**Kick-off: dovetail drawer clamp and drill machine**

We place assembly machines in cabinet shops and service them there ourselves. The shops still square, press, notch and drill dovetailed drawer boxes at separate stations. We want one machine that does it all after a single loading. We will build 12 a year, for at most $60,000 each in parts and labour.

**The box**
- It is 152 to 965 mm wide, 178 to 762 mm long and 25 to 305 mm deep, with sides 13 to 19 mm thick. It weighs up to 20 kg and arrives loosely knocked together.
- Close the joints with 13.3 kN across the width, and press with 4 kN along the length at each side.
- Diagonals must agree within 1 mm.
- Cut a notch 35 mm wide and 13 mm deep through the back at each side, for undermount slides.
- Drill two 5 mm pilot holes at each side into the front, 25 mm in from the side's outer face. The first lies 20 to 50 mm from the box's bottom edge, the second up to 190 mm.

**Duty**
- One operator loads by hand from the front.
- From start to release takes at most 15 s.
- Nobody may reach a moving part before it stops; use ISO 13855. The shops fence the rear and sides.

**Site**
- 480 V three-phase from a 40 A supply, air at 6 bar, and a 2 in extraction hose.
- Dusty, heated workshops.

**Moving and service**
- Ready for transport: at most 2.8 m wide, 2.2 m deep and 2.5 m high, and 2,000 kg.
- Our truck's forks are 150 x 50 mm, 900 mm between centres.
- Technicians carry hand tools only. Wearing parts must come from catalogues.

Layout, processes and suppliers are open.

## Design

**What the box asks of the machine**

1. **Load cases.** The 13.3 kN acts anywhere between the shortest box, low down, and the longest. A 25 mm deep box puts all of it at the rear edge of the pressing faces. The 4 kN at each side acts at right angles to it.

2. **The box stands on its front, open side to the operator.** The notches are then cut from above and the pilot holes drilled from below. Lying flat, a 965 x 762 mm box would have the operator reaching 762 mm across the press. The whole frame leans back 8 degrees, so a 20 kg box rests on its fence with 20 x 9.81 x sin 8° = 27 N. An upright frame would let a loose box tip forward.

**A frame that closes the force**

3. **Closed portal.** It is 1,870 mm wide and 1,720 mm high, in 200 x 120 x 10 tube. With only a lower beam, the fixed post would be a 971 mm cantilever under a long box and bend 1.4 mm. Held at both ends it bows 13,300 x 1,600³ / (48 x 206,000 x 1.38e7) = 0.4 mm, at 23 MPa. The travelling column, 200 x 160 x 10 tube, bows 0.12 mm.

4. **Cast seats instead of a large mill.** The beams' rails and screw supports and both pressing columns lie on 2 mm epoxy beds, cast against a straightedge and a square. Machining a welded portal of this size would need a very large mill, which 12 a year and the cost aim don't justify.

**Closing the width without racking**

5. **Two ball screws, one on each beam.** A single screw at mid-height would pass through the space for any box longer than 210 mm. A lower screw alone would push 843 mm below a long box's centre, a racking moment of 11.2 kN m. Two air cylinders would need 119 mm bores at 6 bar, with nothing to keep them parallel. The 32 x 10 screws lie 1,344 mm apart, joined by line shafts and bevel gearboxes. A phase coupling sets the column parallel.

6. **An air motor turns them.** It can stall against the box and hold the force. It also saves a third servo and drive, which serves the cost aim.
   - Running: 4.1 N m x 5 x 2π / 10 mm, less a quarter, is just over 9.6 kN at 100 mm/s.
   - Stalled: 6.3 N m gives 14.8 kN against the 13.3 kN needed.
   - The motor shaft then carries 31.5 N m. The jaw couplings, the couplings at the screws and the phase coupling are therefore rated 40 N m, the gearboxes 100 N m.
   - The shortest box puts 59 %, or 7.9 kN, on the lower screw, which is rated 47.1 kN.
   - If that box is also 25 mm deep, each lower carriage takes 7.9 x 132 / 340 = 3.1 kN; the rating is 38.7 kN.

7. **Travel is 830 mm**, for 150 to 980 mm between the faces. Urethane bumpers end it. At the narrowest, 18 mm remain between the two slides.

**Pressing the length**

8. **A servo slide on each column.** Box length changes with every order, so a programmed position beats a cylinder with stops. 2.39 N m x 4 x 2π / 10 mm, less losses, gives 5.1 kN; the drive limits it to 4.5 kN. The pad lies 192 mm ahead of the screw and 186 mm to its side. The carriages, 280 mm apart, take 3.1 and 3.0 kN from that, 6.1 kN together, against 26.5 kN. The jaw coupling, rated 15 N m, carries 2.39 x 4 = 9.6 N m. The motor's brake holds the slide.

9. **The head arm** is 20 mm steel. Its nose is 30 mm high and reaches 185 mm, which gives 109 MPa with 4.5 kN spread along the whole pad.

10. **Squaring parts.** A 24 mm steel plate carries a ledge, a back stop and a fence on each column. The 10 mm HDPE face spares the wood; the smallest side, 25 x 178 mm, presses it with 3 MPa.

**Notches and pilot holes**

11. **Routers ride on the slides**, so each notch keeps its place from the box's end. The 35 mm cutter reaches 13 mm past the fence plane. Slots move the router 3.5 mm either way, for sides 12.5 to 19.5 mm thick. The spindle gives 0.8 N m; about 0.6 N m is estimated for hardwood. A 25 mm cylinder feeds with 491 mm² x 0.6 MPa = 295 N, and a 250 N rod lock holds the router up without air.

12. **One air drill a side makes both holes.** A cylinder shifts it 200 mm between stop screws, which saves two drills. First hole 15 to 60 mm, second up to 215 mm from the bottom edge. Feed and shift each have 295 N, and the drill 0.9 N m.

**Keeping hands out, and lines moving**

13. **A light curtain, not a door**, because a door would cost time at every box. A 0.175 s stop asks 2,000 x 0.175 = 350 mm. The nearest bolt heads on the column lie 357 mm behind the beams. A closed-centre valve stops the air motor.

14. **Cables and hoses.** The air motor is bolted to the frame, so its hoses never move. One chain on the portal's top serves the travelling slide and one behind the machine serves its drill. Open loops follow the slides.

15. **Moving the machine.** Fork pockets, 190 x 70 mm inside at 900 mm centres, take the truck. The console is stowed at the rear for transport and screwed to a bracket before the curtain in service.

**Making twelve a year**

- Frame, column and posts: sawn S235 tube, welded, tapped in the wall.
- End plates, squaring plates, slide plates and head arms: laser-cut S235, machined where they seat.
- Spines, spacers, nut arms and cylinder brackets: sawn steel or aluminium bar, machined only at seats and holes.
- Covers, cabinet and console: laser-cut, folded sheet.
- Chip hoods: PA12 sintered from powder; no mould for 24 a year.
- Pressing faces: HDPE milled from sheet.
- Bought: rails, screws, bearing supports, motors, gearboxes, cylinders, valves, chains, curtain and electrics.

**Assembly**

1. Weld the frame, tap the pads from templates, paint.
2. Build the X drive on its plate and bolt it in from the rear.
3. Cast the beams' beds; fit rails, screws, bumpers and covers.
4. Dowel and bolt the column between its end plates and hang it on the carriages.
5. Add the lower chain. Cast the columns' beds, then fit both pressing columns and drill units, built on the bench.
6. Fit upper chain, console, valve plate, transformer, cabinet and curtain.
7. Lay the lines, set the column parallel, home the axes and measure the stopping time.

In service, six screws free a pressing face, and eight more behind it free the whole pressing column, once its lines and any cable chain are off. The beams' ball nuts are greased through holes in the rear covers.

**Check against the brief**

- Box sizes: met; 150 to 980 wide, 176 to 767 long, 305 deep.
- Loading by hand: not shown. The operator sets up to 20 kg down 415 to 720 mm behind the curtain; that lift must be assessed, and a rest added before the ledges if it is too far.
- 13.3 kN: to be tested. The drive gives it at stall with 11 % in hand, which a similar drop in air pressure uses up; the bearing supports have no confirmed rating yet, and need 63 % of 14.8 = 9.3 kN, which the longest box puts on the upper screw. If the force falls short, the reducer needs a higher ratio.
- 4 kN a side: the drive gives 4.5 kN; to be tested for the same reason, and because the pad catches only the front 10 mm of a 25 mm deep box. That is 4,000 / (10 x 50) = 8 MPa, to be checked against the softest wood.
- Diagonals: to be tested. Shallow boxes press up to 127 mm behind the plate's support and bend it most. Beyond 1 mm, the plate must be thicker.
- Notch and side thickness: met. Hole positions: met, with the drill 25 mm in from the side's face.
- 15 s: to be tested. The shortest box takes 1 s closing and opening 50 mm, 7.1 s of slide travel and 5 s of tool strokes, 13.1 s before creep and valve delays. If these take over 1.9 s, the slide must wait lower between boxes.
- ISO 13855: missed, because the front is open above and below the curtain. The curtain's distance is to be tested: only 7 mm are spare, and the air motor has no friction brake. Longer stubs must carry the curtain out by 2 mm for each millisecond that the column's slowest measured stop takes beyond 357 / 2,000 = 0.178 s. The curtain covers about 370 to 1,570 mm above the floor, so people can reach moving parts over and under it. Fixed panels must close the front there. They meet the curtain's ends, so their place waits for its measured distance. Their top edge and the gap at the floor must be worked out by ISO 13857, with room to load the longest box, which ends only 48 mm below the curtain's top; they add to the mass. Someone could also stand unseen between curtain and column, so a presence sensor there must block the start.
- Supply: met for current; the transformers draw 11 + 3 = 14 A of 40 A. Air isn't shown: the motor's torque at 6 bar must be confirmed, and the air use worked out and put to the shops.
- Extraction: met in size, not shown in flow; each router has its own 50 mm tube, so a branch piece and two flexible 50 mm hoses come with the machine, to join both to the shop's single hose. Each then gets half that hose's air speed; if chips settle in a test, the tubes and their hoses must be narrower.
- Dust: to be tested; the carriages have wipers, but the screws have no bellows, so their nuts must be ordered with wipers.
- Hand tools: missed for a whole pressing column, which weighs over 100 kg and needs a hoist. The frame must take a bolt-on arm with a trolley and hand chain hoist, and each column a lifting eye, to hold it before its screws come out and carry it to the rear, clear of the upper beam; both are to be sized for the weighed column. The arm must also reach the 82 kg transformer.
- Transport size: met; 2.47 x 1.98 m, and about 2.22 m high at the cable loops.
- Mass: to be weighed with the front panels and hoist parts; the estimate of 1,815 kg, without them, leaves 185 kg.
- Forks: met. Catalogue wearing parts: met for rails, screws and bearings; missed for the HDPE faces, which are our own. Their spares can be 10 mm catalogue sheet cut to 305 x 800 mm, drilled and countersunk like the old face; whether that meets the brief must still be agreed.
- $60,000: not costed; parts and labour must be priced before release. Cast beds, the air motor, shifted drills and sawn or laser-cut stock serve it.

The model that follows doesn't yet have the front panels, the presence sensor, any longer curtain stubs, the hoist's arm and eyes, or the extraction's branch piece and two hoses. No machine should be released before these are in and measured stops of the column, slides, cutters and drills have proved the curtain's distance.

design.py (build123d, millimetres) builds the pieces and their assembly, and ends with product, the parts list, where each made piece names the folder of its shop programs. Part 1 of 6:

FILE: design.py
"""Dovetail drawer clamp and drill system: a leaning portal, a fixed and a travelling pressing column, two vertical slides with notch routers, two predrills."""
import functools
import math
from contextlib import contextmanager

from build123d import *


# ---------------------------------------------------------------- sizes
# Portal pieces share the portal's datum: x along the beams, y through it toward the operator, z up the leaning frame.
# The lower half is drawn; the upper half is its twin about MIDDLE.
TILT, LIFT = 8, 40  # the portal leans back; its lower edge stands clear of the floor
HALF, HEIGHT, DEPTH = 935, 1720, 200
TUBE, WALL = 120, 10  # beams and posts are 200 x 120 tube
INNER, MIDDLE, FOOT_X = HALF - TUBE, HEIGHT / 2, HALF - TUBE / 2
CAP_T = 6
FOOT_H, FOOT_WALL, FOOT_REAR, FOOT_MITRE, FOOT_HOLE, FOOT_HOLE_IN = 160, 12, -1100, 35, 25, 45
FOOT_FRONT = 720
BRACE, BRACE_WALL, BRACE_Z, BRACE_REACH, BRACE_LEAN = 100, 6, 700, 358, 35  # knee brace: its centre line, and the leg's lean from plumb
CROSS_W, CROSS_H, CROSS_WALL, CROSS_AT = 80, 60, 4, (-555, 540)
REAR_TUBE, REAR_WALL, REAR_Y = 80, 8, -945
FORK_W, FORK_H, FORK_WALL, FORK_X, FORK_REAR = 200, 80, 5, 450, -970
VENT_D = 6  # breather in closed tubes
STUB_W, STUB_H, STUB_WALL, STUB_Y, STUB_ZS = 60, 30, 3, (20, 680), (760, 1305)
# The press stops in 0.175 s, which asks 350 of a 14 mm curtain (ISO 13855); the beams stand 367 before the end plates and 415 before the faces.
CURTAIN_Z, CURTAIN_L, CURTAIN_Y, GUARD_T, GUARD_W, GUARD_FLANGE, GUARD_L = 850, 1220, 640, 3, 70, 45, 1320
CURTAIN_SCREWS = [(CURTAIN_Y, CURTAIN_Z + k * (CURTAIN_L / 2 + 35)) for k in (-1, 1)]

# Covers
SHEET, SHEET_R = 2, 2
WINDOW_Z, POST_X = 260, 630  # the window's lower edge, and its edge at the drive post
COVER_X = (-INNER + 3, POST_X - 2)
UPPER_COVER_Z, LOWER_COVER_Z, FRONT_COVER_Z = 15, 60, 82
UPPER_COVER_SCREWS = [(x, 55) for x in (-780, -408, 105, 374, 612)]
LOWER_COVER_SCREWS = [(x, 80) for x, _ in UPPER_COVER_SCREWS]
ACCESS_D, PLUG_D = 45, 50
FRONT_SCREWS = [(x, 92) for x in (-790, -340, 110, 610)]
EAR_SCREW, EAR_X, EAR_Z = (-848, 243), -865, 135
TAB, TAB_SCREWS = (15, 40, 135), [(x, EAR_SCREW[1]) for x in (-790, 612)]  # tabs behind the front cover's upper screws
SLOT_X, SLOT_Z = (-665, 435), 218
POST_COVER_X = 905
POST_COVER_SCREWS = [(888, z) for z in (125, 615, HEIGHT - 615, HEIGHT - 125)]
POST_COVER_BEAM_SCREW = (655, 92)
POST_BUMPER_AT = [(160, MIDDLE + k * 230) for k in (-1, 1)]

# X axis
X_RANGE = (-515, 315)  # 150 to 980 between the faces, for boxes 152 to 965 wide
RAIL_Z, RAIL_X, X_RAIL_L = 55, -95, 1430
# The frame is too large for the mill: rails, screw supports and pressing columns lie on epoxy beds, cast against a master straightedge and square
PAD_W, PAD_T, PAD_L, BED_T = 40, 10, 1436, 2
X_BLOCK_XS = (-90, 250)
SCREW_Y, SCREW_Z = 65, 188  # ball screw on the inner side of each beam
X_SHOULDER, X_THREAD, LEAD = 510, 1200, 10
ACCESS_AT = [(x, SCREW_Z) for x in (475, 536)]
GREASE_AT, GREASE_D = (-157, SCREW_Z), 12  # the ball nut is greased through the cover here
SUPPORT_PAD = (60, 120, 18)
NUT_X, NUT_BLOCK = 30, (70, 90, 70)
ARM_W, ARM_T, ARM_Z = 120, 25, SCREW_Z + NUT_BLOCK[2] / 2
ARM_SCREWS = [(NUT_X + i * 18, SCREW_Y + j * 35) for i in (-1, 1) for j in (-1, 1)]
ARM_END_SCREWS = [(NUT_X + k * 23, ARM_Z + ARM_T / 2) for k in range(-2, 3)]
LUG_T, LUG_Y, LUG_TOP, LUG_BUMPER, LUG_SENSOR = 25, (105, 185), 250, (162, 235), (122, 235)
BUMPER_H, SENSOR_GAP, SENSOR_L, SENSOR_HOLE = 20, 9, 55, 12.5  # the switches stand back by more than a bumper gives, and trip 1 before it
SHAFT_X, SHAFT_D, GEARBOX, GEARBOX_REACH, GEARBOX_HOLES = 740, 20, 130, 125, 108
SHAFT_GAP, SHAFT_CHAMFER = 10, 1  # between two shaft ends in a coupling
LINE_Z = (SCREW_Z + GEARBOX_REACH + SHAFT_GAP, MIDDLE - GEARBOX_REACH - SHAFT_GAP)
KEY_W, KEY_L, KEY_IN, KEYWAY_DEPTH = 6, 22, 14, 3.5  # DIN 6885 A
PILLOW_Z, PILLOW_HOLES, PILLOW_H, RISER = 641, 52, 30, (80, 35, 40)
ENCODER_Z, ENCODER_HOLES, GROMMET_Z, GROMMET_D = 500, 44, 420, 25
DRIVE_T, DRIVE_X, DRIVE_TOP, DRIVE_STEP = 10, (POST_X + 2, INNER - 3, HALF - 10), 1705, 760
DRIVE_BEAM_XS, DRIVE_UPPER_Z, DRIVE_LOWER_Z = (678, 795), 45, 80
DRIVE_POST_BOLTS = [(900, z) for z in (990, 1330, HEIGHT - DRIVE_UPPER_Z)]
HOUSING, HOUSING_WALL, HOUSING_L, MOTOR_PLATE_T, TIE_PITCH = 200, 6, 140, 11, 164
MOTOR_PILOT, MOTOR_PCD, GEARBOX_PILOT = 110, 145, 58  # the air gear motor's flange and the gearbox's hub
INPUT_REACH = 110  # the three-way gearbox's input shaft
MOTOR_COUPLING_Y = SCREW_Y - INPUT_REACH - SHAFT_GAP / 2

# Travelling column
COLUMN_W, COLUMN_D, COLUMN_Z = 160, 200, 265
COLUMN_PAD_T, COLUMN_PAD_L, END_T, END_WING, END_Z = 20, 125, 19, 152, 248
COLUMN_BOLTS = [(COLUMN_W / 2 + i * 58, z) for i in (-1, 0, 1) for z in (285, 368)]
COLUMN_DOWELS = [(COLUMN_W / 2 + i * 58, 327) for i in (-1, 1)]
DOWEL_D, DOWEL_SEAT, DOWEL_L, MODULE_DOWEL_L = 10, 9.98, 35, 70  # an undersize reamer makes the seat that a dowel is pressed into

# Pressing columns share a datum on the pressing face: x outward from the box, y and z as on the portal.
FACE_OUT = 75  # from the pressing face to the post or column tube
FACE_T, SQUARE_T, SQUARE_Y, BOX_Y, LEDGE_Z, SQUARE_TOP = 10, 24, (-120, 225), -80, 650, 1450  # the faces take a box 305 deep
SQUARE_BACK = FACE_T + SQUARE_T
SPACER_Y, SPACER_Z = (60, 180), (675, 1395)
MODULE_BOLTS = [(y, z) for y in (80, 160) for z in (720, 930, 1140, 1350)]
MODULE_DOWELS = [(sum(SPACER_Y) / 2, z) for z in (825, 1245)]  # reamed into the tube once both ledges are level
FACE_SCREWS = [(y, z) for y in (-50, 195) for z in (700, 1050, 1400)]
HOLD_HOLES = [(y, z) for y in (-20, 130) for z in (680, 1420)]  # hold the squaring plate on the mill's table
SPINE_Y, SPINE_Z = (-190, -71), (755, 1795)
SPINE_BOLTS = [(-95, z) for z in range(790, 1400, 150)]
LEDGE_IN, LEDGE_T, LEDGE_SLOT = -46, 24, 10
LEDGE_SCREWS = [(FACE_T + SQUARE_T / 2, y) for y in range(-90, SQUARE_Y[1], 75)]
BACK_STOP_W, BACK_STOP_T, BACK_STOP_H = 45, 20, 70
BACK_STOP_SCREWS = [(-BACK_STOP_W / 2 + k * 12, BOX_Y - BACK_STOP_T / 2) for k in (-1, 1)]
FENCE_LIP, FENCE_T, FENCE_Z = 10, 25, (LEDGE_Z + BACK_STOP_H + 2, SQUARE_TOP)  # backs the box's side over its whole length
FENCE_SCREWS = [(BOX_Y - FENCE_T / 2, z) for z in range(865, 1400, 150)]
Z_RANGE = (-586, 5)  # 176 to 767 between ledge and pad, for boxes 178 to 762 long
Z_RAIL_X, Z_RAIL_Z, Z_RAIL_L, Z_BLOCK_ZS = 60, 1295, 990, (1440, 1720)
Z_SCREW, Z_SHOULDER, Z_THREAD = (159, -140), 1677, 820
Z_RISER = (50, 90, 35)
Z_PLATE_T, Z_PLATE_X, Z_PLATE_Y, SERVO_PILOT, SERVO_PCD = 15, 200, (-255, -72), 50, 70  # 60 mm reducer flange
Z_PLATE_SCREWS = [(55, y) for y in (-170, -90)]
Z_BUMPER, Z_SENSOR = (55, -240), (100, -240)
SLIDE_T, SLIDE_X, SLIDE_Z, SLIDE_NOTCH = 19, (-66, 199), (1395, 1770), (20, 1493)  # 18 are left between the slides when the X bumpers touch
Z_STOP_W, Z_STOP_T, Z_STOP_TOP = 40, 30, SLIDE_Z[0] + Z_RANGE[0] - BUMPER_H
Z_STOP_SCREWS = [(Z_BUMPER[0] + k * 11, Z_STOP_TOP - Z_STOP_T / 2) for k in (-1, 1)]
Z_NUT_W, Z_NUT_Z, Z_NUT_FRONT = 80, (1480, 1530), -105
Z_NUT_SCREWS = [(Z_SCREW[0] + i * 20, sum(Z_NUT_Z) / 2 + j * 13) for i in (-1, 1) for j in (-1, 1)]
HEAD_X, HEAD_T, PAD_Z, HEAD_PAD, PAD_GAP = -23, 20, LEDGE_Z + 762, (50, 235, 6), 2
HEAD_FRONT, HEAD_NOSE, HEAD_HEEL, HEAD_ZS = 170, -15, -65, (1448, 1455, 1500, 1530, 1670)
HEAD_SCREWS = [(HEAD_X, z) for z in (1533, 1557, 1605, 1655)]  # between the feed rail's screws
HEAD_PAD_SCREWS = [(HEAD_X, HEAD_FRONT - HEAD_PAD[1] / 2 + k * 90) for k in (-1, 0, 1)]
SCREW_GUARD_X, SCREW_GUARD_Y, SCREW_GUARD_Z = (45, 165, 234), -263, (880, 1808)
AIR_BLOCK_AT, AIR_BLOCK_HOLES, AIR_BLOCK, AIR_BLOCK_FOOT = (-120, 1790), 40, (60, 100, 50), 5
SCREW_GUARD_SCREWS = [(58, sum(SCREW_GUARD_Z) / 2 + k * 400) for k in (-1, 0, 1)]

# Notch router and its feed; it cuts the notch of an undermount slide, 35 wide and 13 deep, through the box's back
BOX_SIDE, NOTCH_W, ROUTER_SET = 16, 35, 3.5  # the router is set sideways in slots, for sides 12.5 to 19.5 thick
ROUTER_X, ROUTER_Z, ROUTER_FEED, ROUTER_NOSE = -BOX_SIDE - NOTCH_W / 2, PAD_Z + 21, 50, -125
ROUTER_W, ROUTER_H, ROUTER_L, ROUTER_NOSE_D, ROUTER_NOSE_L = 60, 80, 235, 40, 15
ROUTER_HOLES, ROUTER_CLIP_Y = [(k * 20, y) for k in (-1, 1) for y in (-65, -150)], -185  # in its top and bottom, from its nose
DUST_D, DUST_WALL, DUST_Z, DUST_Y = 50, 2, ROUTER_Z - 72, (-340, ROUTER_NOSE - ROUTER_NOSE_L)
HOOD_WALL, HOOD_GAP, HOOD_HOLES, HOOD_SOCKET, HOOD_FLOOR, HOOD_ZS = 3, 2, 42, 25, 18, (1332, 1396, 1464)
FEED_RAIL_Z, FEED_RAIL_L, FEED_BLOCK_Z, FEED_STOP = 1575, 160, 1600, (-51, 1502)  # the stop screw keeps the carriage on its rail
HOLDER_T, HOLDER_Z, SLIT = 25, (1500, 1640), 6
ANGLE_T, ANGLE_R, ANGLE_TOP, ANGLE_TOE, ANGLE_SCREWS = 10, 16, 1572, -175, [(ROUTER_X, z) for z in (1530, 1558)]  # the router's bracket
BRACKET_W, BRACKET_T, BRACKET_L = 60, 20, 65
ROD_OUT, ROD_HOLE, CYLINDER, CYLINDER_HOLES, ROD_LOCK = 45, 12, 39.5, 26, 30  # compact cylinder, 25 bore
BRACKET_Z = HOLDER_Z[1] + ROD_OUT - BRACKET_T
BRACKET_SCREWS = [(ROUTER_X + k * 22, BRACKET_Z + BRACKET_T / 2) for k in (-1, 1)]

# Predrill with its feed and shift
# Stop screws set the first hole 15 to 60 and the second up to 215 from the box's bottom edge; the drill is slid in its clamp for a depth of 12 to 35.
BASE_T, BASE_Y, BASE_Z = 24, (-230, 180), (340, 590)
BASE_BOLTS = [(y, z) for y in (80, 160) for z in (365, 565)]
SHIFT_Z, SHIFT_Y, SHIFT, SHIFT_RAIL_Y, SHIFT_RAIL_L, SHIFT_PLATE, SHIFT_H, SHIFT_T = 430, -135, 200, -35, 300, 100, 90, 25
POST_W, POST_Z = 65, (390, 660)
SHIFT_STOP_AT, SHIFT_STOP_L, SHIFT_STOP_PLAY = (15, 466), 100, 1
SHIFT_STOP_W, SHIFT_STOP_T, SHIFT_STOP_Z, SHIFT_STOP_YS, SHIFT_STOP_SCREW_ZS = 45, 25, (450, 520), range(140, -11, -50), (486, 508)
GUIDED, GUIDED_PLATE, DRILL_FEED = (42, 93, 94), (50, 62), 40  # guided cylinder: body, and its tool plate above the body's middle
GUIDED_SCREWS = [(i * 20, j * 35) for i in (-1, 1) for j in (-1, 1)]
DRILL_Y, DRILL_D, DRILL_TIP, CLAMP_W, CLAMP_T, CLAMP_Y, CLAMP_SCREW_Y = -65, 36, LEDGE_Z - 5, 50, 25, (-180, -25), -36

# Cable chains: height, width, radius of the centre line, links in the fixed run, links in the moving run
UPPER_CHAIN, LOWER_CHAIN, BEND_LINKS, CHAIN_FLOOR, CHAIN_HOLES = (70, 100, 131, 21, 6), (45, 80, 105, 6, 11), 7, 6, 44
UPPER_CHAIN_AT = (-291, DEPTH / 2, HEIGHT + UPPER_CHAIN[2] + UPPER_CHAIN[0] / 2)
LOWER_CHAIN_AT, CHAIN_BLOCK, CHAIN_BLOCK_HOLES = (-386, -720, 417.5), (70, 45), 70
CHAIN_BRACKET_W, CHAIN_BRACKET_T, CHAIN_BRACKET_YS = 60, 5, (-108, -40, 150)
CHAIN_ARM_W, CHAIN_ARM_T, CHAIN_ARM_REAR, CHAIN_FOOT, CHAIN_FOOT_T, CHAIN_FOOT_Z = 100, 20, -765, 110, 10, 560
CHAIN_FOOT_SCREWS = [(x, CHAIN_FOOT_Z + k * 38) for x in (70, 130) for k in (-1, 1)]
JBOX, JBOX_HOLES, JBOX_FOOT, JBOX_Y, POST_JBOX_AT = (100, 120, 53), 140, 5, -590, (80, 650)
TRAY_X, TRAY_T, TRAY_FRONT, TRAY_DROP, TRAY_LIP = (-700, 140), 3, -670, 60, 30
UPRIGHT, UPRIGHT_XS, UPRIGHT_TOP, UPRIGHT_BOLT_Z, TRAY_SCREW_Z = 40, (-582, 100), 560, 385, 248

# Valve plate, in floor coordinates (x, z)
VALVE_X, VALVE_Z, VALVE_T, VALVE_R = (-752, 196), (82, 600), 6, 12
VALVE_BOLTS = [(x, 125) for x in (-735, 180)]
VALVE_WINDOWS = [(-130, 428, 56, 38), (-118, 184, 74, 42), (148, 186, 28, 34), (-500, 184, 44, 42)]
STATION, MANIFOLD_END, MANIFOLD_H = 16, 30, 130
MANIFOLDS = [(5, -224, 520), (9, 38, 520), (10, -258, 272), (9, 32, 272)]
MAIN_VALVE_AT, MAIN_VALVE_HOLES = (-670, 375), (116, 204)
REGULATOR_AT, REGULATOR_HOLES = (-464, 515), 66
HEADER_AT, HEADER_HOLES = (-548, 490), 36
OILER_AT, OILER_HOLES = (-680, 565), 36
SERVICE_AT, SERVICE_HOLES, SPARE_BLOCK_ATS, VALVE_JBOX_AT = (-385, 400), 60, [(-18, 550), (46, 550)], (-668, 440)  # on the plate's back

# Transformer
TRAFO, TRAFO_X, TRAFO_Z, TRAFO_EAR, TRAFO_PITCH, TRAFO_BOLT_ZS = (410, 260, 380), 542, 354, 5, 452, (300, 490)
TRAFO_POST, TRAFO_POST_WALL, TRAFO_POST_Z, TRAFO_POST_BOLT_ZS = 50, 4, (75, 540), (102, 138)
CORE_W, CORE_STOCK, CORE_PLAY, CORE_Z = 30, 45, 0.5, (85, 505)  # the bar in each post that the bolts clamp on

# Cabinet, in floor coordinates
CAB_X, CAB_Y, CAB_Z, CAB_RETURN, CAB_LIP = (1005, 1310), (-1160, -170), (40, 1260), 40, 30
CAB_MID_Y, CAB_MID_Z = sum(CAB_Y) / 2, sum(CAB_Z) / 2
CAB_TUBE, CAB_TUBE_WALL, CAB_TUBE_L, CAB_TUBES = 50, 4, 1120, ((-620, 25), (-580, 1287))
TUBE_PAD, TUBE_PADS = (10, 80, 30), ((-900, 30), (-200, 30), (-80, 1287))
HANGER, HANGER_Z, HANGER_BOLT_Z = (10, 940, 120), 5, 105
HANGER_BOLTS = [(CAB_MID_Y + k * 420, HANGER_BOLT_Z) for k in (-1, 0, 1)]
HANGER_SPAN = CAB_TUBES[0][1] + CAB_TUBES[1][1]
DOOR_D, DOOR_Y, DOOR_Z, HINGE_D, HINGE_ZS = 22, (-1142, -198), (62, 1238), 14, (200, CAB_MID_Z, 1100)
DOOR_GAP, SEAL_W, SEAL_T, HINGE_OUT, DOOR_SWING = 4, 8, 6, 12, 190  # the door's rim squeezes the seal by a third
DOOR_CLAMPS = [(-186, z) for z in (250, CAB_MID_Z, 1050)]
GRILLE, GRILLE_CUT, GRILLE_HOLES, GRILLE_X, GRILLE_ZS = 255, 223, 238, 1152, (198, 1080)
ELBOW_Y, BIG_ELBOW_Z, SMALL_ELBOW_Z, CONDUIT_CLIP_Z = -1122, 603, 800, 380
GLANDS = [(ELBOW_Y, z) for z in (676, 734)] + [(-200, 806 + 52 * k) for k in range(5)]
SUPPLY_GLAND, FAR_GLANDS = (1230, 500), [(x, z) for x in (1100, 1150) for z in (660, 610, 560, 510, 460)][:-1]
CONTROL_TRAFO, CONTROL_AT, CONTROL_HOLES = (195, 272, 125), (-982, 1016), (90, 304)
PANEL, PANEL_T, PANEL_HOLES, PANEL_SPACER = (850, 1020), 2.5, (800, 960), 20
DIN_L, DIN_YS, DUCT_YS, ROW_SCREW_XS = 740, (370, 140, -370), (480, 255, 30, -260), (-350, 0, 350)
DRIVE_ATS, DRIVE_HOLES = {"Servo drive": [(-60, -115), (60, -115)], "Router inverter": [(-200, -115), (200, -115)]}, 190
EARTH_AT, FRAME_EARTH_AT, DOOR_EARTH_AT = (398, 330), (CAB_MID_Y + 300, HANGER_BOLT_Z), (DOOR_Y[0] + 90, 480)
HANDLE_AT, HANDLE_HOLES = (CAB_MID_Y + 290, CAB_MID_Z + DIN_YS[0]), 52

# Console: x from its panel to its back, y up the panel, z along it
# It is drawn where it is stowed for transport, at the rear; in service the same four screws hold it on the bracket before the curtain.
CONSOLE_AT, CONSOLE_TURN = (-808, -1062, 738), (-138, 29, -177)
CONSOLE_BASE, CONSOLE_TOP, CONSOLE_H, CONSOLE_L, CONSOLE_LAP = 175, 55, 220, 335, 35
CONSOLE_SCREWS = [(22, z) for z in (25, CONSOLE_L - 25)]
SCREEN_AT, SCREEN_CUT, SCREEN_HOLES, STOP_AT = (110, 228), (120, 155), (134, 169), (65, 70)
RESET_AT = (150, 70)
START_AT, START_HOLES = (72, 108), 44
GRIP_D, GRIP_X, GRIP_Z, GRIP_L, GRIP_FOOT, GRIP_LEG, GRIP_LEAN, GRIP_R = 14, 43, 85, 110, 26, 60, 35, 28
CONSOLE_FLANGE, CONSOLE_FLANGE_AT, CONSOLE_BOLT_PITCH, CONSOLE_ARM_D, CONSOLE_ARM_WALL = (90, 150, 6), (190, -130), (70, 120), 35, 3
CONSOLE_BRACKET_Y = (560, 805)  # beside the lower stub on the fixed side
CONSOLE_GLAND_AT = (222, -30)  # along the sloping back from its top, and along the console
SIDE_GUARD, SIDE_GUARD_AT, SIDE_GUARD_TURN = (28, 700, 75), (-975, -1042, 118), 34
SIDE_GUARD_BOLTS, SIDE_STANDOFFS, STANDOFF_D = [(45, -18), (400, -18)], (40, 50), 20

# Bought motion parts. Rails: width, height, waist, pitch, screw, hole, counterbore, its depth
RAIL_30, RAIL_25, RAIL_20 = (28, 26, 20.5, 80, 8, 9, 14, 12), (23, 22, 16.6, 60, 6, 7, 11, 9), (20, 17.5, 14.6, 60, 5, 6, 9.5, 8.5)
# Carriages: height, gap, width, body width, flange, length, steel length, hole pitches, rows across, thread, its depth
BLOCK_30, BLOCK_25, BLOCK_20 = (42, 6, 90, 58, 16, 97.4, 70, 52, 72, 3, 10, 13), (40, 5.5, 48, 48, 10, 84, 58, 35, 35, 2, 6, 8), (30, 4.6, 44, 44, 8, 77.5, 50.5,
        36, 32, 2, 5, 6)
# Ball screws: diameter, journal, its length, its thread's length and pitch, drive end, its length, floating journal's length
SCREW_32, SCREW_25 = (32, 25, 65, 18, 1.5, 20, 30, 20), (25, 20, 53, 15, 1, 14, 25, 16)
# Ball nuts: body, length, flange, its thickness, width over flats, bolt circle, screw
NUT_32, NUT_25 = (50, 90, 80, 12, 62, 65, 8), (40, 85, 62, 12, 48, 51, 6)
# Supports BK and BF: width, centre height, height, side height, hole pitch across and along, screw, fixed length, floating length, collar, bearing
SUPPORT_25, SUPPORT_20 = (106, 48, 80, 70, 85, 22, 10, 42, 30, 5, 34), (88, 34, 60, 50, 70, 19, 8, 35, 26, 3, 28)
# Jaw couplings: outside, length, bore, key width, key height over the shaft, set screw, its place, its length
COUPLING_20, COUPLING_14 = (55, 60, 20, 6, 2.5, 6, 19, 12), (40, 50, 14, 5, 2, 5, 15, 8)

# Other bought units
GEARBOX_HUB, BEVEL_BACK, JOURNAL = 15, 38, 25
AIR_FLANGE, AIR_BODY, AIR_PORTS = (165, 12), ((128, 45), (112, 100), (122, 115), (45, 130)), (72, 30)
SERVO, SERVO_GEAR, SERVO_GEAR_L, SERVO_L, SERVO_REACH, SERVO_PLUG, SERVO_PLUG_ZS = 80, 60, 66, 213, 45, 30, (145, 193)
COLLET_L, CUTTER, CUTTER_SHANK, ROUTER_BOX = 22, (NOTCH_W, 25, 58), (12, 35), (56, 45, 34)
DRILL_L, CHUCK, DRILL_BIT = 165, (24, 40), (5, 105)
UNIT_FOOT, VALVE_DEPTH = 4, 62
CURTAIN, CURTAIN_CAP = (40, 52), 18
GRILLE_T, LOUVRES = 12, 14
DIN = (35, 7.5, 27, 1)  # top-hat rail, EN 60715
DUCT = (40, 60)
DRIVE_WS, DRIVE_H, DRIVE_D = (55, 90), 170, 170  # servo drive and inverter
# On the top-hat rails: width, height, depth, terminals in a row
DEVICES = {"Disconnect": (70, 90, 75, 3), "Fuse holder": (81, 110, 70, 3), "Control fuse holder": (36, 85, 70, 2), "Circuit breaker": (54, 85, 70, 3),
           "Control breaker": (36, 85, 70, 2), "Contactor": (45, 85, 90, 4), "Power supply": (60, 125, 120, 5), "Controller": (130, 100, 75, 14),
           "Input and output module": (70, 100, 75, 8), "Safety relay": (45, 100, 115, 6), "Branch breaker": (54, 85, 70, 3), "Fuse block": (36, 90, 70, 4),
           "Terminal strip": (240, 55, 48, 24)}
DEVICE_ROWS = (("Disconnect", "Fuse holder", "Control fuse holder", "Circuit breaker", "Control breaker", "Contactor", "Contactor", "Power supply"),
               ("Controller", "Input and output module", "Input and output module", "Safety relay", "Safety relay", "Fuse block", "Branch breaker", "Branch breaker"),
               ("Terminal strip", "Terminal strip"))
DEVICE_START, DEVICE_GAP = 325, 25
TRAFO_HUB, CONTROL_HUB = (-117, 127), (-91, 30)  # conduit entries: below the case's middle, and out from its back
HINGE_L, HINGE_SCREWS, CLAMP_BLOCK = 100, (27, 38), (18, 28)
RING_LUG_T, RING_LUG_REACH, RING_LUG_TUBE, TOOTHED_T = 1.7, 18, 5.5, 0.7

# Fasteners: head diameter or flats, head height, key
CAP_HEAD = {4: (7, 4, 3), 5: (8.5, 5, 4), 6: (10, 6, 5), 8: (13, 8, 6), 10: (16, 10, 8)}
BUTTON_HEAD = {4: (7.6, 2.2, 2.5), 5: (9.5, 2.75, 3), 6: (10.5, 3.3, 4), 8: (14, 4.4, 5)}
HEX_HEAD, NUT_H = {6: (10, 4), 8: (13, 5.3), 10: (16, 6.4), 12: (18, 7.5), 24: (36, 15)}, {6: 5.2, 8: 6.8, 24: 21.5}
WASHERS = {8: (8.4, 16, 1.6), 12: (13, 24, 2.5)}  # bore, outside, thickness
CLINCH_HOLE, CLINCH_BODY = {4: 5.4, 5: 6.4, 6: 8.7}, {4: (7.9, 2), 5: (8.7, 2), 6: (11, 4)}
LOCK_NUTS = {12: (1, 17, 4), 20: (1.5, 24, 3), 22: (1, 26, 2.5), 32: (1.5, 36, 4)}  # pitch, flats, height
PITCH = {4: 0.7, 5: 0.8, 6: 1, 8: 1.25, 10: 1.5, 12: 1.75, 24: 3}
CLEAR = {4: 4.5, 5: 5.5, 6: 6.6, 8: 9, 10: 11, 12: 13.5}
COUNTERBORE = {5: (10, 6), 6: (11, 7), 8: (15, 9), 10: (18, 11)}
LEAD_IN = 0.5

# ---------------------------------------------------------------- sizes that follow
PORTAL = Pos(0, 0, LIFT) * Rot(TILT, 0, 0)
CONSOLE = Location(CONSOLE_AT, CONSOLE_TURN)
RAIL_SEAT, SUPPORT_SEAT = DEPTH + PAD_T + BED_T, TUBE + SUPPORT_PAD[2] + BED_T
END_Y = RAIL_SEAT + BLOCK_30[0]
COLUMN_Y = (END_Y - COLUMN_PAD_T - COLUMN_D, END_Y - COLUMN_PAD_T)
MOTOR_Y = -DRIVE_T - HOUSING_L - 2 * MOTOR_PLATE_T
SLIDE_FRONT = SPINE_Y[0] - BLOCK_25[0]
SLIDE_REAR = SLIDE_FRONT - SLIDE_T
HOLDER_Y = SLIDE_REAR - BLOCK_20[0] - HOLDER_T / 2
Z_TOP = SPINE_Z[1] + Z_PLATE_T
Z_FIXED_Z, Z_FLOAT_Z = Z_SHOULDER + SUPPORT_20[9] + SUPPORT_20[7] / 2, Z_SHOULDER - Z_THREAD - SUPPORT_20[8] / 2
Z_SUPPORT_BOLTS = [(Z_SCREW[1] + k * SUPPORT_20[4] / 2, z) for k in (-1, 1) for z in (Z_FLOAT_Z, Z_FIXED_Z - SUPPORT_20[5] / 2, Z_FIXED_Z + SUPPORT_20[5] / 2)]
X_FIXED_X, X_FLOAT_X = X_SHOULDER + SUPPORT_25[9] + SUPPORT_25[7] / 2, X_SHOULDER - X_THREAD - SUPPORT_25[8] / 2
SUPPORT_PAD_ATS = [(X_FIXED_X, SCREW_Y), (X_FLOAT_X - SUPPORT_25[5] / 2, SCREW_Y)]
BASE_X = FACE_OUT - BASE_T
SHIFT_X = BASE_X - BLOCK_20[0] - SHIFT_T / 2
DRILL_X = SHIFT_X - SHIFT_T / 2 - GUIDED[0] / 2
POST_Y = SHIFT_Y - SHIFT_PLATE / 2 - ROD_OUT
POST_SCREWS = [(POST_Y + BRACKET_T / 2, z) for z in (490, 570)]
CLAMP_Z = SHIFT_Z + GUIDED_PLATE[1]
CLAMP_SCREWS = [(DRILL_X, SHIFT_Y + k * 20) for k in (-1, 1)]
VALVE_Y = REAR_Y - VALVE_T
PANEL_X = CAB_X[0] + SHEET + PANEL_SPACER + PANEL_T
KNEE = (PORTAL * Pos(0, -BRACE_REACH, BRACE_Z)).position
KNEE_MITRE = (90 - BRACE_LEAN - TILT) / 2
LEG_L = (KNEE.Z - FOOT_H) / math.cos(math.radians(BRACE_LEAN))
BACK_ANGLE = math.degrees(math.atan2(CONSOLE_BASE - CONSOLE_TOP, CONSOLE_H))
CONSOLE_BACK = Plane((CONSOLE_TOP, CONSOLE_H, 0), x_dir=(CONSOLE_BASE - CONSOLE_TOP, -CONSOLE_H, 0), z_dir=(CONSOLE_H, CONSOLE_BASE - CONSOLE_TOP, 0)).location

# ---------------------------------------------------------------- features
UP, DOWN = (Align.CENTER, Align.CENTER, Align.MIN), (Align.CENTER, Align.CENTER, Align.MAX)
WAY = {sign + name: Vector(*(float(sign + "1") * (name == other) for other in "XYZ")) for sign in "+-" for name in "XYZ"}


def on(face, level, points=((0, 0),), across=None):
    """Places on the face that looks along +X, -Y, ...; points give the other two coordinates in their order, and z looks out of the face."""
    k = "XYZ".index(face[1])
    return [Plane((*p[:k], level, *p[k:]), x_dir=WAY[across or ("+Y" if k == 0 else "+X")], z_dir=WAY[face]).location for p in points]


def grid(a, b, at=(0, 0)):
    """The corners of a rectangle a by b, or the ends of a line if one is 0."""
    return sorted({(at[0] + i * a / 2, at[1] + j * b / 2) for i in (-1, 1) for j in (-1, 1)})


def circle(d, angles=(45, 135, 225, 315), at=(0, 0)):
    return [(at[0] + d / 2 * math.cos(math.radians(a)), at[1] + d / 2 * math.sin(math.radians(a))) for a in angles]


def twins(points):
    """Portal points (x, z) with their twins in the upper half."""
    return [*points, *((x, HEIGHT - z) for x, z in points)]


def about(middle, size):
    return middle - size / 2, middle + size / 2


def block(xs, ys, zs, mode=Mode.ADD):
    with Locations((sum(xs) / 2, sum(ys) / 2, sum(zs) / 2)):
        Box(abs(xs[1] - xs[0]), abs(ys[1] - ys[0]), abs(zs[1] - zs[0]), mode=mode)


def sketch_plane(axis, level):
    """A plane across the axis whose sketch coordinates are the other two in their order."""
    return {"X": Plane.YZ.offset(level), "Y": Plane.XZ.offset(-level), "Z": Plane.XY.offset(level)}[axis]


def plate(axis, span, outline, radius=0, mode=Mode.ADD):
    """An outline with rounded corners, extruded over span along the axis."""
    with BuildSketch(sketch_plane(axis, span[0]), mode=Mode.PRIVATE) as shape:
        with BuildLine():
            Polyline(*outline, close=True)
        make_face()
        if radius:
            fillet(shape.vertices(), radius)
    extrude(shape.sketch, span[1] - span[0], dir=WAY["+" + axis], mode=mode)


def corners(us, vs):
    return [(us[0], vs[0]), (us[1], vs[0]), (us[1], vs[1]), (us[0], vs[1])]


def tube(axis, span, at, w, h, wall):
    """Rectangular hollow section, corner radius twice the wall."""
    with BuildSketch(sketch_plane(axis, span[0]), mode=Mode.PRIVATE) as shape:
        with Locations(at):
            RectangleRounded(w, h, 2 * wall)
            RectangleRounded(w - 2 * wall, h - 2 * wall, wall, mode=Mode.SUBTRACT)
    extrude(shape.sketch, span[1] - span[0], dir=WAY["+" + axis])


def saw_cut(at, outward, turn):
    """Takes off what lies beyond a cut through at, turned about x."""
    split(bisect_by=Plane(at, z_dir=WAY[outward].rotate(Axis.X, turn)), keep=Keep.BOTTOM)


def folded(axis, span, middle, t=SHEET, r=SHEET_R):
    """Sheet t thick, folded along the line middle with inside radius r."""
    with BuildSketch(sketch_plane(axis, span[0]), mode=Mode.PRIVATE) as shape:
        with BuildLine():
            FilletPolyline(*middle, radius=r + t / 2)
        trace(line_width=t)
    extrude(shape.sketch, span[1] - span[0], dir=WAY["+" + axis])


def turned(profile, place=Location(), mode=Mode.ADD):
    """Revolves (diameter, z) points about the z axis of place."""
    with BuildSketch(Plane(place * Plane.XZ.location), mode=Mode.PRIVATE) as shape:
        with BuildLine():
            Polyline(*dict.fromkeys((d / 2, z) for d, z in profile), close=True)
        make_face()
    revolve(shape.sketch, Axis(place), mode=mode)


def stepped(*steps, place=Location(), mode=Mode.ADD):
    """A solid of revolution from (diameter, from, to) steps."""
    turned([(0, steps[0][1]), *(p for d, a, b in steps for p in ((d, a), (d, b))), (0, steps[-1][2])], place, mode)


def boss(places, d, h):
    with Locations(*places):
        Cylinder(d / 2, h, align=UP)


def hexagon(places, flats, h, mode=Mode.ADD):
    with BuildSketch(*map(Plane, places), mode=Mode.PRIVATE) as shape:
        RegularPolygon(flats / 2, 6, major_radius=False)
    extrude(shape.sketch, h, mode=mode)


def drill(places, d, depth):
    with Locations(*places):
        Cylinder(d / 2, depth, align=DOWN, mode=Mode.SUBTRACT)


def slot(places, d, depth, length=None):
    """A hole drawn out along x, to twice its diameter if no length is given."""
    with BuildSketch(*map(Plane, places), mode=Mode.PRIVATE) as shape:
        SlotOverall(length or 2 * d, d)
    extrude(shape.sketch, -depth, mode=Mode.SUBTRACT)


def bore(places, d, depth, both=True):
    """A fitting bore with a lead-in at both mouths, or at the near one."""
    far = [(d, LEAD_IN - depth), (d + 2 * LEAD_IN, -depth)] if both else [(d, -depth)]
    for place in places:
        turned([(0, 0), (d + 2 * LEAD_IN, 0), (d, -LEAD_IN), *far, (0, -depth)], place, Mode.SUBTRACT)


def counterbore(places, screw, depth, sink=None):
    drill(places, CLEAR[screw], depth)
    drill(places, COUNTERBORE[screw][0], sink or COUNTERBORE[screw][1])


def countersink(places, screw, depth):
    """For an ISO 10642 head."""
    with Locations(*places):
        Cone(CLEAR[screw] / 2, 1.125 * screw, 1.125 * screw - CLEAR[screw] / 2, align=DOWN, mode=Mode.SUBTRACT)
    drill(places, CLEAR[screw], depth)


def blind_tap(places, d, depth):
    """Thread to depth; the tap drill goes three pitches further."""
    core, floor = round(d - PITCH[d] + 0.01, 1), depth + 3 * PITCH[d]
    with BuildPart(mode=Mode.PRIVATE) as hole:
        turned([(0, 0), (d, 0), (d, -depth), (core, -depth), (core, -floor), (0, -floor - 0.3 * core)])
    with Locations(*places):
        add(hole.part, mode=Mode.SUBTRACT)


THREADS = []  # of the bought part that is being built


def thread(places, d, length, pitch=None, male=False):
    """Lists a bought part's threads, which run from each place along its -z."""
    THREADS.extend({"male": male, "d": d, "pitch": pitch or PITCH[d], "from": rounded(p.position), "to": rounded((p * Pos(0, 0, -length)).position)} for p in places)


def tap(places, d, depth, pitch=None):
    drill(places, d, depth)
    thread(places, d, depth, pitch)


def stud(place, d, length, pitch=None):
    with Locations(place):
        Cylinder(d / 2, length, align=DOWN)
    thread([place], d, length, pitch, male=True)


def rounded(vector):
    return [round(c, 5) + 0 for c in vector]


def slab(w, h, zs, radius=0, at=(0, 0), mode=Mode.ADD):
    plate("Z", zs, corners(about(at[0], w), about(at[1], h)), radius, mode)


def other_hand(part, across=Plane.YZ):
    with BuildPart() as twin:
        add(mirror(part, about=across, mode=Mode.PRIVATE))
    return twin.part


def rail_holes(rail, length, middle=0):
    count = int((length - 16) // rail[3]) + 1
    return [middle + (k - (count - 1) / 2) * rail[3] for k in range(count)]


def block_holes(size):
    """A carriage's holes: along the rail, across it."""
    along, across, rows = size[7:10]
    return [(i * along / 2, across * (j / (rows - 1) - 0.5)) for i in (-1, 1) for j in range(rows)]


def nut_holes(nut):
    return circle(nut[5], (0, 45, 135, 180, 225, 315))


def chain_pitch(chain):
    return 2 * chain[2] * math.sin(math.pi / 2 / BEND_LINKS)


def chain_screws(chain, at, end):
    """The two screws (x, y) in the last link of the fixed (0) or the moving (1) run."""
    return grid(0, CHAIN_HOLES, (at[0] + (chain[3 + end] - 0.5) * chain_pitch(chain), at[1]))


def manifold_screws(stations, x=0, z=0):
    return grid(stations * STATION + MANIFOLD_END + 14, MANIFOLD_H - 30, (x, z))


X_RAIL_HOLES, SUPPORT_HOLES = [(x, 0) for x in rail_holes(RAIL_30, X_RAIL_L)], grid(SUPPORT_25[5], SUPPORT_25[4])
X_BLOCK_SCREWS = [(x + a, RAIL_Z + b) for x in X_BLOCK_XS for a, b in block_holes(BLOCK_30)]
Z_BLOCK_SCREWS = [(Z_RAIL_X + b, z + a) for z in Z_BLOCK_ZS for a, b in block_holes(BLOCK_25)]
FEED_BLOCK_SCREWS = [(ROUTER_X + b, FEED_BLOCK_Z + a) for a, b in block_holes(BLOCK_20)]
SHIFT_BLOCK_SCREWS = [(SHIFT_Y + a, SHIFT_Z + b) for a, b in block_holes(BLOCK_20)]
Z_RAIL_SCREWS = [(Z_RAIL_X, z) for z in rail_holes(RAIL_25, Z_RAIL_L, Z_RAIL_Z)]
FEED_RAIL_SCREWS = [(ROUTER_X, z) for z in rail_holes(RAIL_20, FEED_RAIL_L, FEED_RAIL_Z)]
SHIFT_RAIL_SCREWS = [(y, SHIFT_Z) for y in rail_holes(RAIL_20, SHIFT_RAIL_L, SHIFT_RAIL_Y)]
GEARBOX_BOLTS = [p for z in (SCREW_Z, MIDDLE, HEIGHT - SCREW_Z) for p in grid(GEARBOX_HOLES, GEARBOX_HOLES, (SHAFT_X, z))]
DRIVE_BOLTS = DRIVE_POST_BOLTS + [(x, z) for x in DRIVE_BEAM_XS for z in (DRIVE_LOWER_Z, HEIGHT - DRIVE_UPPER_Z)]
TRAFO_POST_XS = about(TRAFO_X, TRAFO_PITCH)
CHAIN_BRACKET_X = chain_screws(UPPER_CHAIN, UPPER_CHAIN_AT, 1)[0][0] + FACE_OUT
CHAIN_BRACKET_SCREWS = grid(34, 0, (round(CHAIN_BRACKET_X), -92))
CHAIN_ARM_X = round(chain_screws(LOWER_CHAIN, LOWER_CHAIN_AT, 1)[0][0])
TRAY_Z, CHAIN_BLOCK_Z = about(LOWER_CHAIN_AT[2], 2 * LOWER_CHAIN[2] + LOWER_CHAIN[0])
CHAIN_ARM_Z = CHAIN_BLOCK_Z + CHAIN_BLOCK[1]
CHAIN_BLOCK_BOLTS = grid(CHAIN_BLOCK_HOLES, 0, (CHAIN_ARM_X, LOWER_CHAIN_AT[1]))
PANEL_STUDS = grid(*PANEL_HOLES, (CAB_MID_Y, CAB_MID_Z))
PANEL_NUTS = [(x, y) for x in ROW_SCREW_XS for y in DIN_YS + DUCT_YS] + [p for ats in DRIVE_ATS.values() for at in ats for p in grid(0, DRIVE_HOLES, at)]
CHAIN_BRACKET_TOP = UPPER_CHAIN_AT[2] + UPPER_CHAIN[2] - UPPER_CHAIN[0] / 2
CHAIN_BRACKET_NUTS = grid(0, CHAIN_HOLES, (CHAIN_BRACKET_X, UPPER_CHAIN_AT[1]))
HINGE_AT = (CAB_X[1] + HINGE_OUT, DOOR_Y[0] - HINGE_D / 2)
PIN_SCREWS, SOCKET_SCREWS = ([(at, z + k * dz) for z in HINGE_ZS for dz in HINGE_SCREWS] for at, k in zip(HINGE_AT[::-1], (-1, 1)))
CAB_BOLTS = HANGER_BOLTS + [(y, HANGER_SPAN - z) for y, z in HANGER_BOLTS]


# ---------------------------------------------------------------- frame weldment
def make_foot():
    with BuildPart() as foot:
        tube("Y", (FOOT_REAR - 1, FOOT_FRONT + 1), (0, FOOT_H / 2), TUBE, FOOT_H, FOOT_WALL)
        saw_cut((0, FOOT_REAR, 0), "-Y", -FOOT_MITRE)
        saw_cut((0, FOOT_FRONT, 0), "+Y", FOOT_MITRE)
        drill(on("-Z", 0, [(0, FOOT_REAR + FOOT_HOLE_IN), (0, FOOT_FRONT - FOOT_HOLE_IN)]), FOOT_HOLE, FOOT_WALL)
    return foot.part


def post_tube(x):
    """The post stands on the foot's level top."""
    tube("Z", (0, HEIGHT - CAP_T), (x, DEPTH / 2), TUBE, DEPTH, WALL)
    saw_cut((x, 0, (FOOT_H - LIFT) / math.cos(math.radians(TILT))), "-Z", -TILT)


def make_drive_post():
    with BuildPart() as post:
        post_tube(FOOT_X)
        drill(on("-Y", 0, DRIVE_POST_BOLTS), 10, WALL)
        drill(on("+Y", DEPTH, POST_COVER_SCREWS), 6, WALL)
    return post.part


def make_fixed_post():
    with BuildPart() as post:
        post_tube(-FOOT_X)
        drill(on("+X", -INNER, MODULE_BOLTS + BASE_BOLTS), 10, WALL)
        bore(on("+X", -INNER, MODULE_DOWELS), DOWEL_SEAT, WALL, both=False)
        drill(on("+Y", DEPTH, twins([EAR_SCREW])), 6, WALL)
        drill(on("-X", -HALF, grid(0, JBOX_HOLES, POST_JBOX_AT)), 5, WALL)
    return post.part


def make_post_cap():
    with BuildPart() as cap:
        plate("Z", (0, CAP_T), corners(about(0, TUBE), (0, DEPTH)), 2 * WALL)
        drill(on("+Z", CAP_T, [(x - FOOT_X, y) for x, y in chain_screws(UPPER_CHAIN, UPPER_CHAIN_AT, 0)]), 6, CAP_T)
    return cap.part


def seat_holes(up):
    """The threads of the rail pad and the support pads run on through the beam's wall; up is 1 for the lower beam, -1 for the upper."""
    drill(on("+Y", DEPTH, [(RAIL_X + x, up * RAIL_Z) for x, _ in X_RAIL_HOLES]), 8, WALL)
    drill(on("+Z" if up > 0 else "-Z", up * TUBE, [(x + a, y + b) for x, y in SUPPORT_PAD_ATS for a, b in SUPPORT_HOLES]), 10, WALL + 1)


def make_lower_beam():
    with BuildPart() as beam:
        tube("X", (-INNER, INNER), (DEPTH / 2, TUBE / 2), DEPTH, TUBE, WALL)
        drill(on("-Y", 0, LOWER_COVER_SCREWS) + on("+Y", DEPTH, FRONT_SCREWS + [POST_COVER_BEAM_SCREW]), 6, WALL)
        drill(on("-Y", 0, [(x, DRIVE_LOWER_Z) for x in DRIVE_BEAM_XS]), 10, WALL)
        seat_holes(1)
    return beam.part


def make_upper_beam():
    """Drawn down from the portal's top."""
    with BuildPart() as beam:
        tube("X", (-INNER, INNER), (DEPTH / 2, -TUBE / 2), DEPTH, TUBE, WALL)
        drill(on("-Y", 0, [(x, -z) for x, z in UPPER_COVER_SCREWS]) + on("+Y", DEPTH, [(x, -z) for x, z in FRONT_SCREWS + [POST_COVER_BEAM_SCREW]]), 6, WALL)
        drill(on("-Y", 0, [(x, -DRIVE_UPPER_Z) for x in DRIVE_BEAM_XS]), 10, WALL)
        seat_holes(-1)
    return beam.part


def make_brace_arm():
    with BuildPart() as arm:
        tube("Y", (-BRACE_REACH - BRACE, 0), (0, 0), BRACE, BRACE, BRACE_WALL)
        saw_cut((0, -BRACE_REACH, 0), "-Y", KNEE_MITRE)
        drill(on("-Z", -BRACE / 2, [(0, -BRACE)]), VENT_D + 0.5, BRACE_WALL)
    return arm.part


def make_brace_leg():
    """Hangs from the knee along -z."""
    with BuildPart() as leg:
        tube("Z", (-LEG_L - BRACE, BRACE), (0, 0), BRACE, BRACE, BRACE_WALL)
        saw_cut((0, 0, 0), "+Z", -KNEE_MITRE)
        saw_cut((0, 0, -LEG_L), "-Z", BRACE_LEAN)
    return leg.part


def make_cross_tube():
    with BuildPart() as cross:
        tube("X", about(0, 2 * FOOT_X - BRACE), (0, 0), CROSS_W, CROSS_H, CROSS_WALL)
        drill(on("-Z", -CROSS_H / 2), VENT_D + 0.5, CROSS_WALL)
    return cross.part


def make_rear_tube():
    with BuildPart() as rear:
        tube("X", (-INNER, INNER), (REAR_TUBE / 2, FORK_H + REAR_TUBE / 2), REAR_TUBE, REAR_TUBE, REAR_WALL)
        drill(on("-Y", 0, VALVE_BOLTS + [(x, z) for x in TRAFO_POST_XS for z in TRAFO_POST_BOLT_ZS]), 8, REAR_WALL)
    return rear.part


def make_fork_pocket():
    with BuildPart() as pocket:
        tube("Y", (FORK_REAR, FORK_H), (0, FORK_H / 2), FORK_W, FORK_H, FORK_WALL)
        saw_cut((0, 0, LIFT), "+Y", TILT)
    return pocket.part


def make_rail_pad():
    with BuildPart() as pad:
        Box(PAD_L, PAD_W, PAD_T, align=UP)
        drill(on("+Z", PAD_T, X_RAIL_HOLES), 8, PAD_T)
    return pad.part


def make_support_pad():
    with BuildPart() as pad:
        Box(*SUPPORT_PAD, align=UP)
        drill(on("+Z", SUPPORT_PAD[2], SUPPORT_HOLES), 10, SUPPORT_PAD[2])
    return pad.part


def make_bed(w, h, holes, d):
    with BuildPart() as bed:
        slab(w, h, (0, BED_T))
        drill(on("+Z", BED_T, holes), d, BED_T)
    return bed.part


def make_cover_tab():
    with BuildPart() as tab:
        block(about(0, TAB[0]), (DEPTH - TAB[1], DEPTH), (TUBE, TUBE + TAB[2]))
        blind_tap(on("+Y", DEPTH, [(0, TAB_SCREWS[0][1])]), 6, 12)
    return tab.part


def make_stop_lug():
    with BuildPart() as lug:
        block(about(0, LUG_T), LUG_Y, (TUBE, LUG_TOP))
        drill(on("+X", LUG_T / 2, [LUG_BUMPER]), 8, LUG_T)
        drill(on("+X", LUG_T / 2, [LUG_SENSOR]), SENSOR_HOLE, LUG_T)
    return lug.part


def make_cabinet_tube():
    with BuildPart() as bar:
        tube("Y", about(0, CAB_TUBE_L), (0, 0), CAB_TUBE, CAB_TUBE, CAB_TUBE_WALL)
    return bar.part


def make_tube_pad():
    with BuildPart() as pad:
        Box(*TUBE_PAD)
    return pad.part


def make_cabinet_hanger():
    with BuildPart() as hanger:
        block(about(0, HANGER[0]), about(0, HANGER[1]), (HANGER_Z, HANGER_Z + HANGER[2]))
        drill(on("+X", HANGER[0] / 2, [(y - CAB_MID_Y, z) for y, z in HANGER_BOLTS]), 10, HANGER[0])
        drill(on("+X", HANGER[0] / 2, [(FRAME_EARTH_AT[0] - CAB_MID_Y, FRAME_EARTH_AT[1])]), 6, HANGER[0])
    return hanger.part


def make_curtain_stub():
    with BuildPart() as stub:
        tube("Y", STUB_Y, (0, 0), STUB_W, STUB_H, STUB_WALL)
    return stub.part


def make_curtain_guard():
    """Its web lies against the stubs' inner sides, its flange stands before their ends."""
    x, y = -GUARD_T / 2, STUB_Y[1] + GUARD_T / 2 + 2 * GUARD_T
    with BuildPart() as guard:
        folded("Z", about(CURTAIN_Z, GUARD_L), [(x, y - GUARD_W), (x, y), (GUARD_FLANGE, y)], GUARD_T, GUARD_T + 1)
        drill(on("+X", 0, CURTAIN_SCREWS), CLINCH_HOLE[5], GUARD_T)
    return guard.part


def make_valve_upright():
    with BuildPart() as upright:
        block(about(0, UPRIGHT), (0, UPRIGHT), (FORK_H + REAR_TUBE, UPRIGHT_TOP))
        blind_tap(on("-Y", 0, [(0, UPRIGHT_BOLT_Z)]) + on("+Y", UPRIGHT, [(0, TRAY_SCREW_Z)]), 8, 16)
    return upright.part


def standoff(length):
    """Welded on at z = 0, tapped M8 from its free end."""
    with BuildPart() as piece:
        Cylinder(STANDOFF_D / 2, length, align=UP)
        chamfer(piece.edges().group_by(Axis.Z)[-1], LEAD_IN)
        blind_tap(on("+Z", length), 8, 12)
    return piece.part


def make_short_guard_standoff():
    return standoff(SIDE_STANDOFFS[0])


def make_long_guard_standoff():
    return standoff(SIDE_STANDOFFS[1])


def console_arm_frame():
    """Where the console's arm meets the left brace, square to it; its length to the flange; the angle of its cut there."""
    flange = Plane(CONSOLE * CONSOLE_BACK * Pos(*CONSOLE_FLANGE_AT, CONSOLE_FLANGE[2]))
    out = WAY["-Y"].rotate(Axis.X, -BRACE_LEAN)
    length = (flange.origin - KNEE).dot(out) - BRACE / 2
    return Plane(flange.origin - out * length, x_dir=out.cross(flange.z_dir), z_dir=out).location, length, out.get_angle(-flange.z_dir)

def make_console_arm():
    _, length, cut = console_arm_frame()
    with BuildPart() as arm:
        turned(corners((CONSOLE_ARM_D - 2 * CONSOLE_ARM_WALL, CONSOLE_ARM_D), (0, length + 2 * CONSOLE_ARM_D)))
        saw_cut((0, 0, length), "+Z", -cut)
    return arm.part


def make_console_bracket():
    with BuildPart() as bracket:
        tube("Y", CONSOLE_BRACKET_Y, (0, 0), STUB_W, STUB_H, STUB_WALL)
    return bracket.part


def make_console_flange():
    with BuildPart() as flange:
        plate("Z", (0, CONSOLE_FLANGE[2]), corners(about(0, CONSOLE_FLANGE[0]), about(0, CONSOLE_FLANGE[1])), 8)
        drill(on("+Z", CONSOLE_FLANGE[2], grid(*CONSOLE_BOLT_PITCH)), CLEAR[6], CONSOLE_FLANGE[2])
        drill(on("+Z", CONSOLE_FLANGE[2]), 9, CONSOLE_FLANGE[2])  # breather for the arm
    return flange.part


# ---------------------------------------------------------------- covers
def rear_cover(edge, screws, up):
    """Rear face and window side of a beam; up is 1 for the lower beam, -1 for the upper."""
    z = up * (WINDOW_Z - SHEET / 2)
    with BuildPart() as cover:
        folded("X", COVER_X, [(-SHEET / 2, up * edge), (-SHEET / 2, z), (DEPTH - SHEET, z)])
        drill(on("-Y", -SHEET, [(x, up * h) for x, h in screws]), CLEAR[6], SHEET)
        drill(on("-Y", -SHEET, [(x, up * h) for x, h in ACCESS_AT]), ACCESS_D, SHEET)
        drill(on("-Y", -SHEET, [(GREASE_AT[0], up * GREASE_AT[1])]), GREASE_D, SHEET)
    return cover.part


def make_lower_rear_cover():
    return rear_cover(LOWER_COVER_Z, LOWER_COVER_SCREWS, 1)


def make_upper_rear_cover():
    return rear_cover(UPPER_COVER_Z, UPPER_COVER_SCREWS, -1)


def make_beam_front_cover():
    left, right = COVER_X
    with BuildPart() as cover:
        plate("Y", (0, SHEET), [(left, FRONT_COVER_Z), (right, FRONT_COVER_Z), (right, WINDOW_Z), (SLOT_X[1], WINDOW_Z), (SLOT_X[1], SLOT_Z), (SLOT_X[0], SLOT_Z),
                                (SLOT_X[0], WINDOW_Z), (EAR_X, WINDOW_Z), (EAR_X, EAR_Z), (left, EAR_Z)], 3)
        drill(on("+Y", SHEET, FRONT_SCREWS + TAB_SCREWS + [EAR_SCREW]), CLEAR[6], SHEET)
    return cover.part


def make_post_cover():
    x, y = POST_X + SHEET / 2, DEPTH + SHEET / 2
    with BuildPart() as cover:
        folded("Z", (FRONT_COVER_Z, HEIGHT - FRONT_COVER_Z), [(x, SHEET), (x, y), (POST_COVER_X, y)])
        for span in ((0, WINDOW_Z + SHEET), (HEIGHT - WINDOW_Z - SHEET, HEIGHT)):  # the screws pass here
            block((POST_X, POST_X + 4 * SHEET), (0, DEPTH + SHEET), span, Mode.SUBTRACT)
        block((INNER - 12, HALF), (0, DEPTH + SHEET), (0, POST_COVER_SCREWS[0][1] - 15), Mode.SUBTRACT)  # clears the foot
        drill(on("+Y", DEPTH + SHEET, POST_COVER_SCREWS + twins([POST_COVER_BEAM_SCREW])), CLEAR[6], SHEET)
        drill(on("-X", POST_X, POST_BUMPER_AT), CLINCH_HOLE[5], SHEET)
    return cover.part


# ---------------------------------------------------------------- X drive
def make_drive_plate():
    left, narrow, wide = DRIVE_X
    with BuildPart() as drive:
        plate("Y", (-DRIVE_T, 0), [(left, LOWER_COVER_Z), (narrow, LOWER_COVER_Z), (narrow, DRIVE_STEP), (wide, DRIVE_STEP), (wide, DRIVE_TOP), (left, DRIVE_TOP)], 5)
        drill(on("-Y", -DRIVE_T, DRIVE_BOLTS + GEARBOX_BOLTS + twins(grid(PILLOW_HOLES, 0, (SHAFT_X, PILLOW_Z)))), CLEAR[10], DRIVE_T)
        drill(on("-Y", -DRIVE_T, [(SHAFT_X, MIDDLE)]), 60, DRIVE_T)
        drill(on("-Y", -DRIVE_T, grid(TIE_PITCH, TIE_PITCH, (SHAFT_X, MIDDLE))), 8, DRIVE_T)
        drill(on("-Y", -DRIVE_T, grid(ENCODER_HOLES, 0, (SHAFT_X, ENCODER_Z))), CLEAR[5], DRIVE_T)
        drill(on("-Y", -DRIVE_T, [(SHAFT_X, GROMMET_Z)]), GROMMET_D, DRIVE_T)  # cable way
    return drive.part


def make_motor_housing():
    with BuildPart() as housing:
        tube("Y", (MOTOR_Y + MOTOR_PLATE_T, -DRIVE_T - MOTOR_PLATE_T), (0, 0), HOUSING, HOUSING, HOUSING_WALL)
        drill(on("-Z", -HOUSING / 2, grid(0, 2 * COUPLING_20[6], (0, MOTOR_COUPLING_Y))), 11, HOUSING_WALL)  # for the set screws' key, too small for a finger
    return housing.part


def housing_end(pilot):
    """Its outer face, at z = 0, is faced and bored once the housing is welded."""
    plate("Z", (0, MOTOR_PLATE_T), corners(about(0, HOUSING), about(0, HOUSING)), 2 * HOUSING_WALL)
    bore(on("-Z", 0), pilot, MOTOR_PLATE_T, both=False)
    drill(on("-Z", 0, grid(TIE_PITCH, TIE_PITCH)), CLEAR[8], MOTOR_PLATE_T)


def make_motor_plate():
    with BuildPart() as face:
        housing_end(MOTOR_PILOT)
        drill(on("-Z", 0, circle(MOTOR_PCD)), 8, MOTOR_PLATE_T)
    return face.part


def make_housing_floor():
    """Centres the housing on the gearbox's hub"""
    with BuildPart() as floor:
        housing_end(GEARBOX_PILOT)
        drill(on("-Z", 0, grid(GEARBOX_HOLES, GEARBOX_HOLES)), 22, MOTOR_PLATE_T)  # room for the gearbox's bolt heads
    return floor.part


def make_line_shaft():
    length = LINE_Z[1] - LINE_Z[0]
    with BuildPart() as shaft:
        Cylinder(SHAFT_D / 2, length, align=UP)
        chamfer(shaft.edges().filter_by(GeomType.CIRCLE), SHAFT_CHAMFER)
        with BuildSketch(Plane.YZ.offset(SHAFT_D / 2)):
            with Locations((0, KEY_IN), (0, length - KEY_IN)):
                SlotOverall(KEY_L, KEY_W, rotation=90)
        extrude(amount=-KEYWAY_DEPTH, mode=Mode.SUBTRACT)
    return shaft.part


def make_bearing_riser():
    with BuildPart() as riser:
        block(about(0, RISER[0]), (0, RISER[1]), about(0, RISER[2]))
        drill(on("-Y", 0, grid(PILLOW_HOLES, 0)), CLEAR[10], RISER[1])
    return riser.part


def make_nut_block():
    length, _, height = NUT_BLOCK
    with BuildPart() as housing:
        Box(*NUT_BLOCK)
        bore(on("+X", length / 2), NUT_32[0], length)
        blind_tap(on("+X", length / 2, nut_holes(NUT_32)), 8, 15)
        blind_tap(on("+Z", height / 2, [(x - NUT_X, y - SCREW_Y) for x, y in ARM_SCREWS]), 8, 16)
    return housing.part
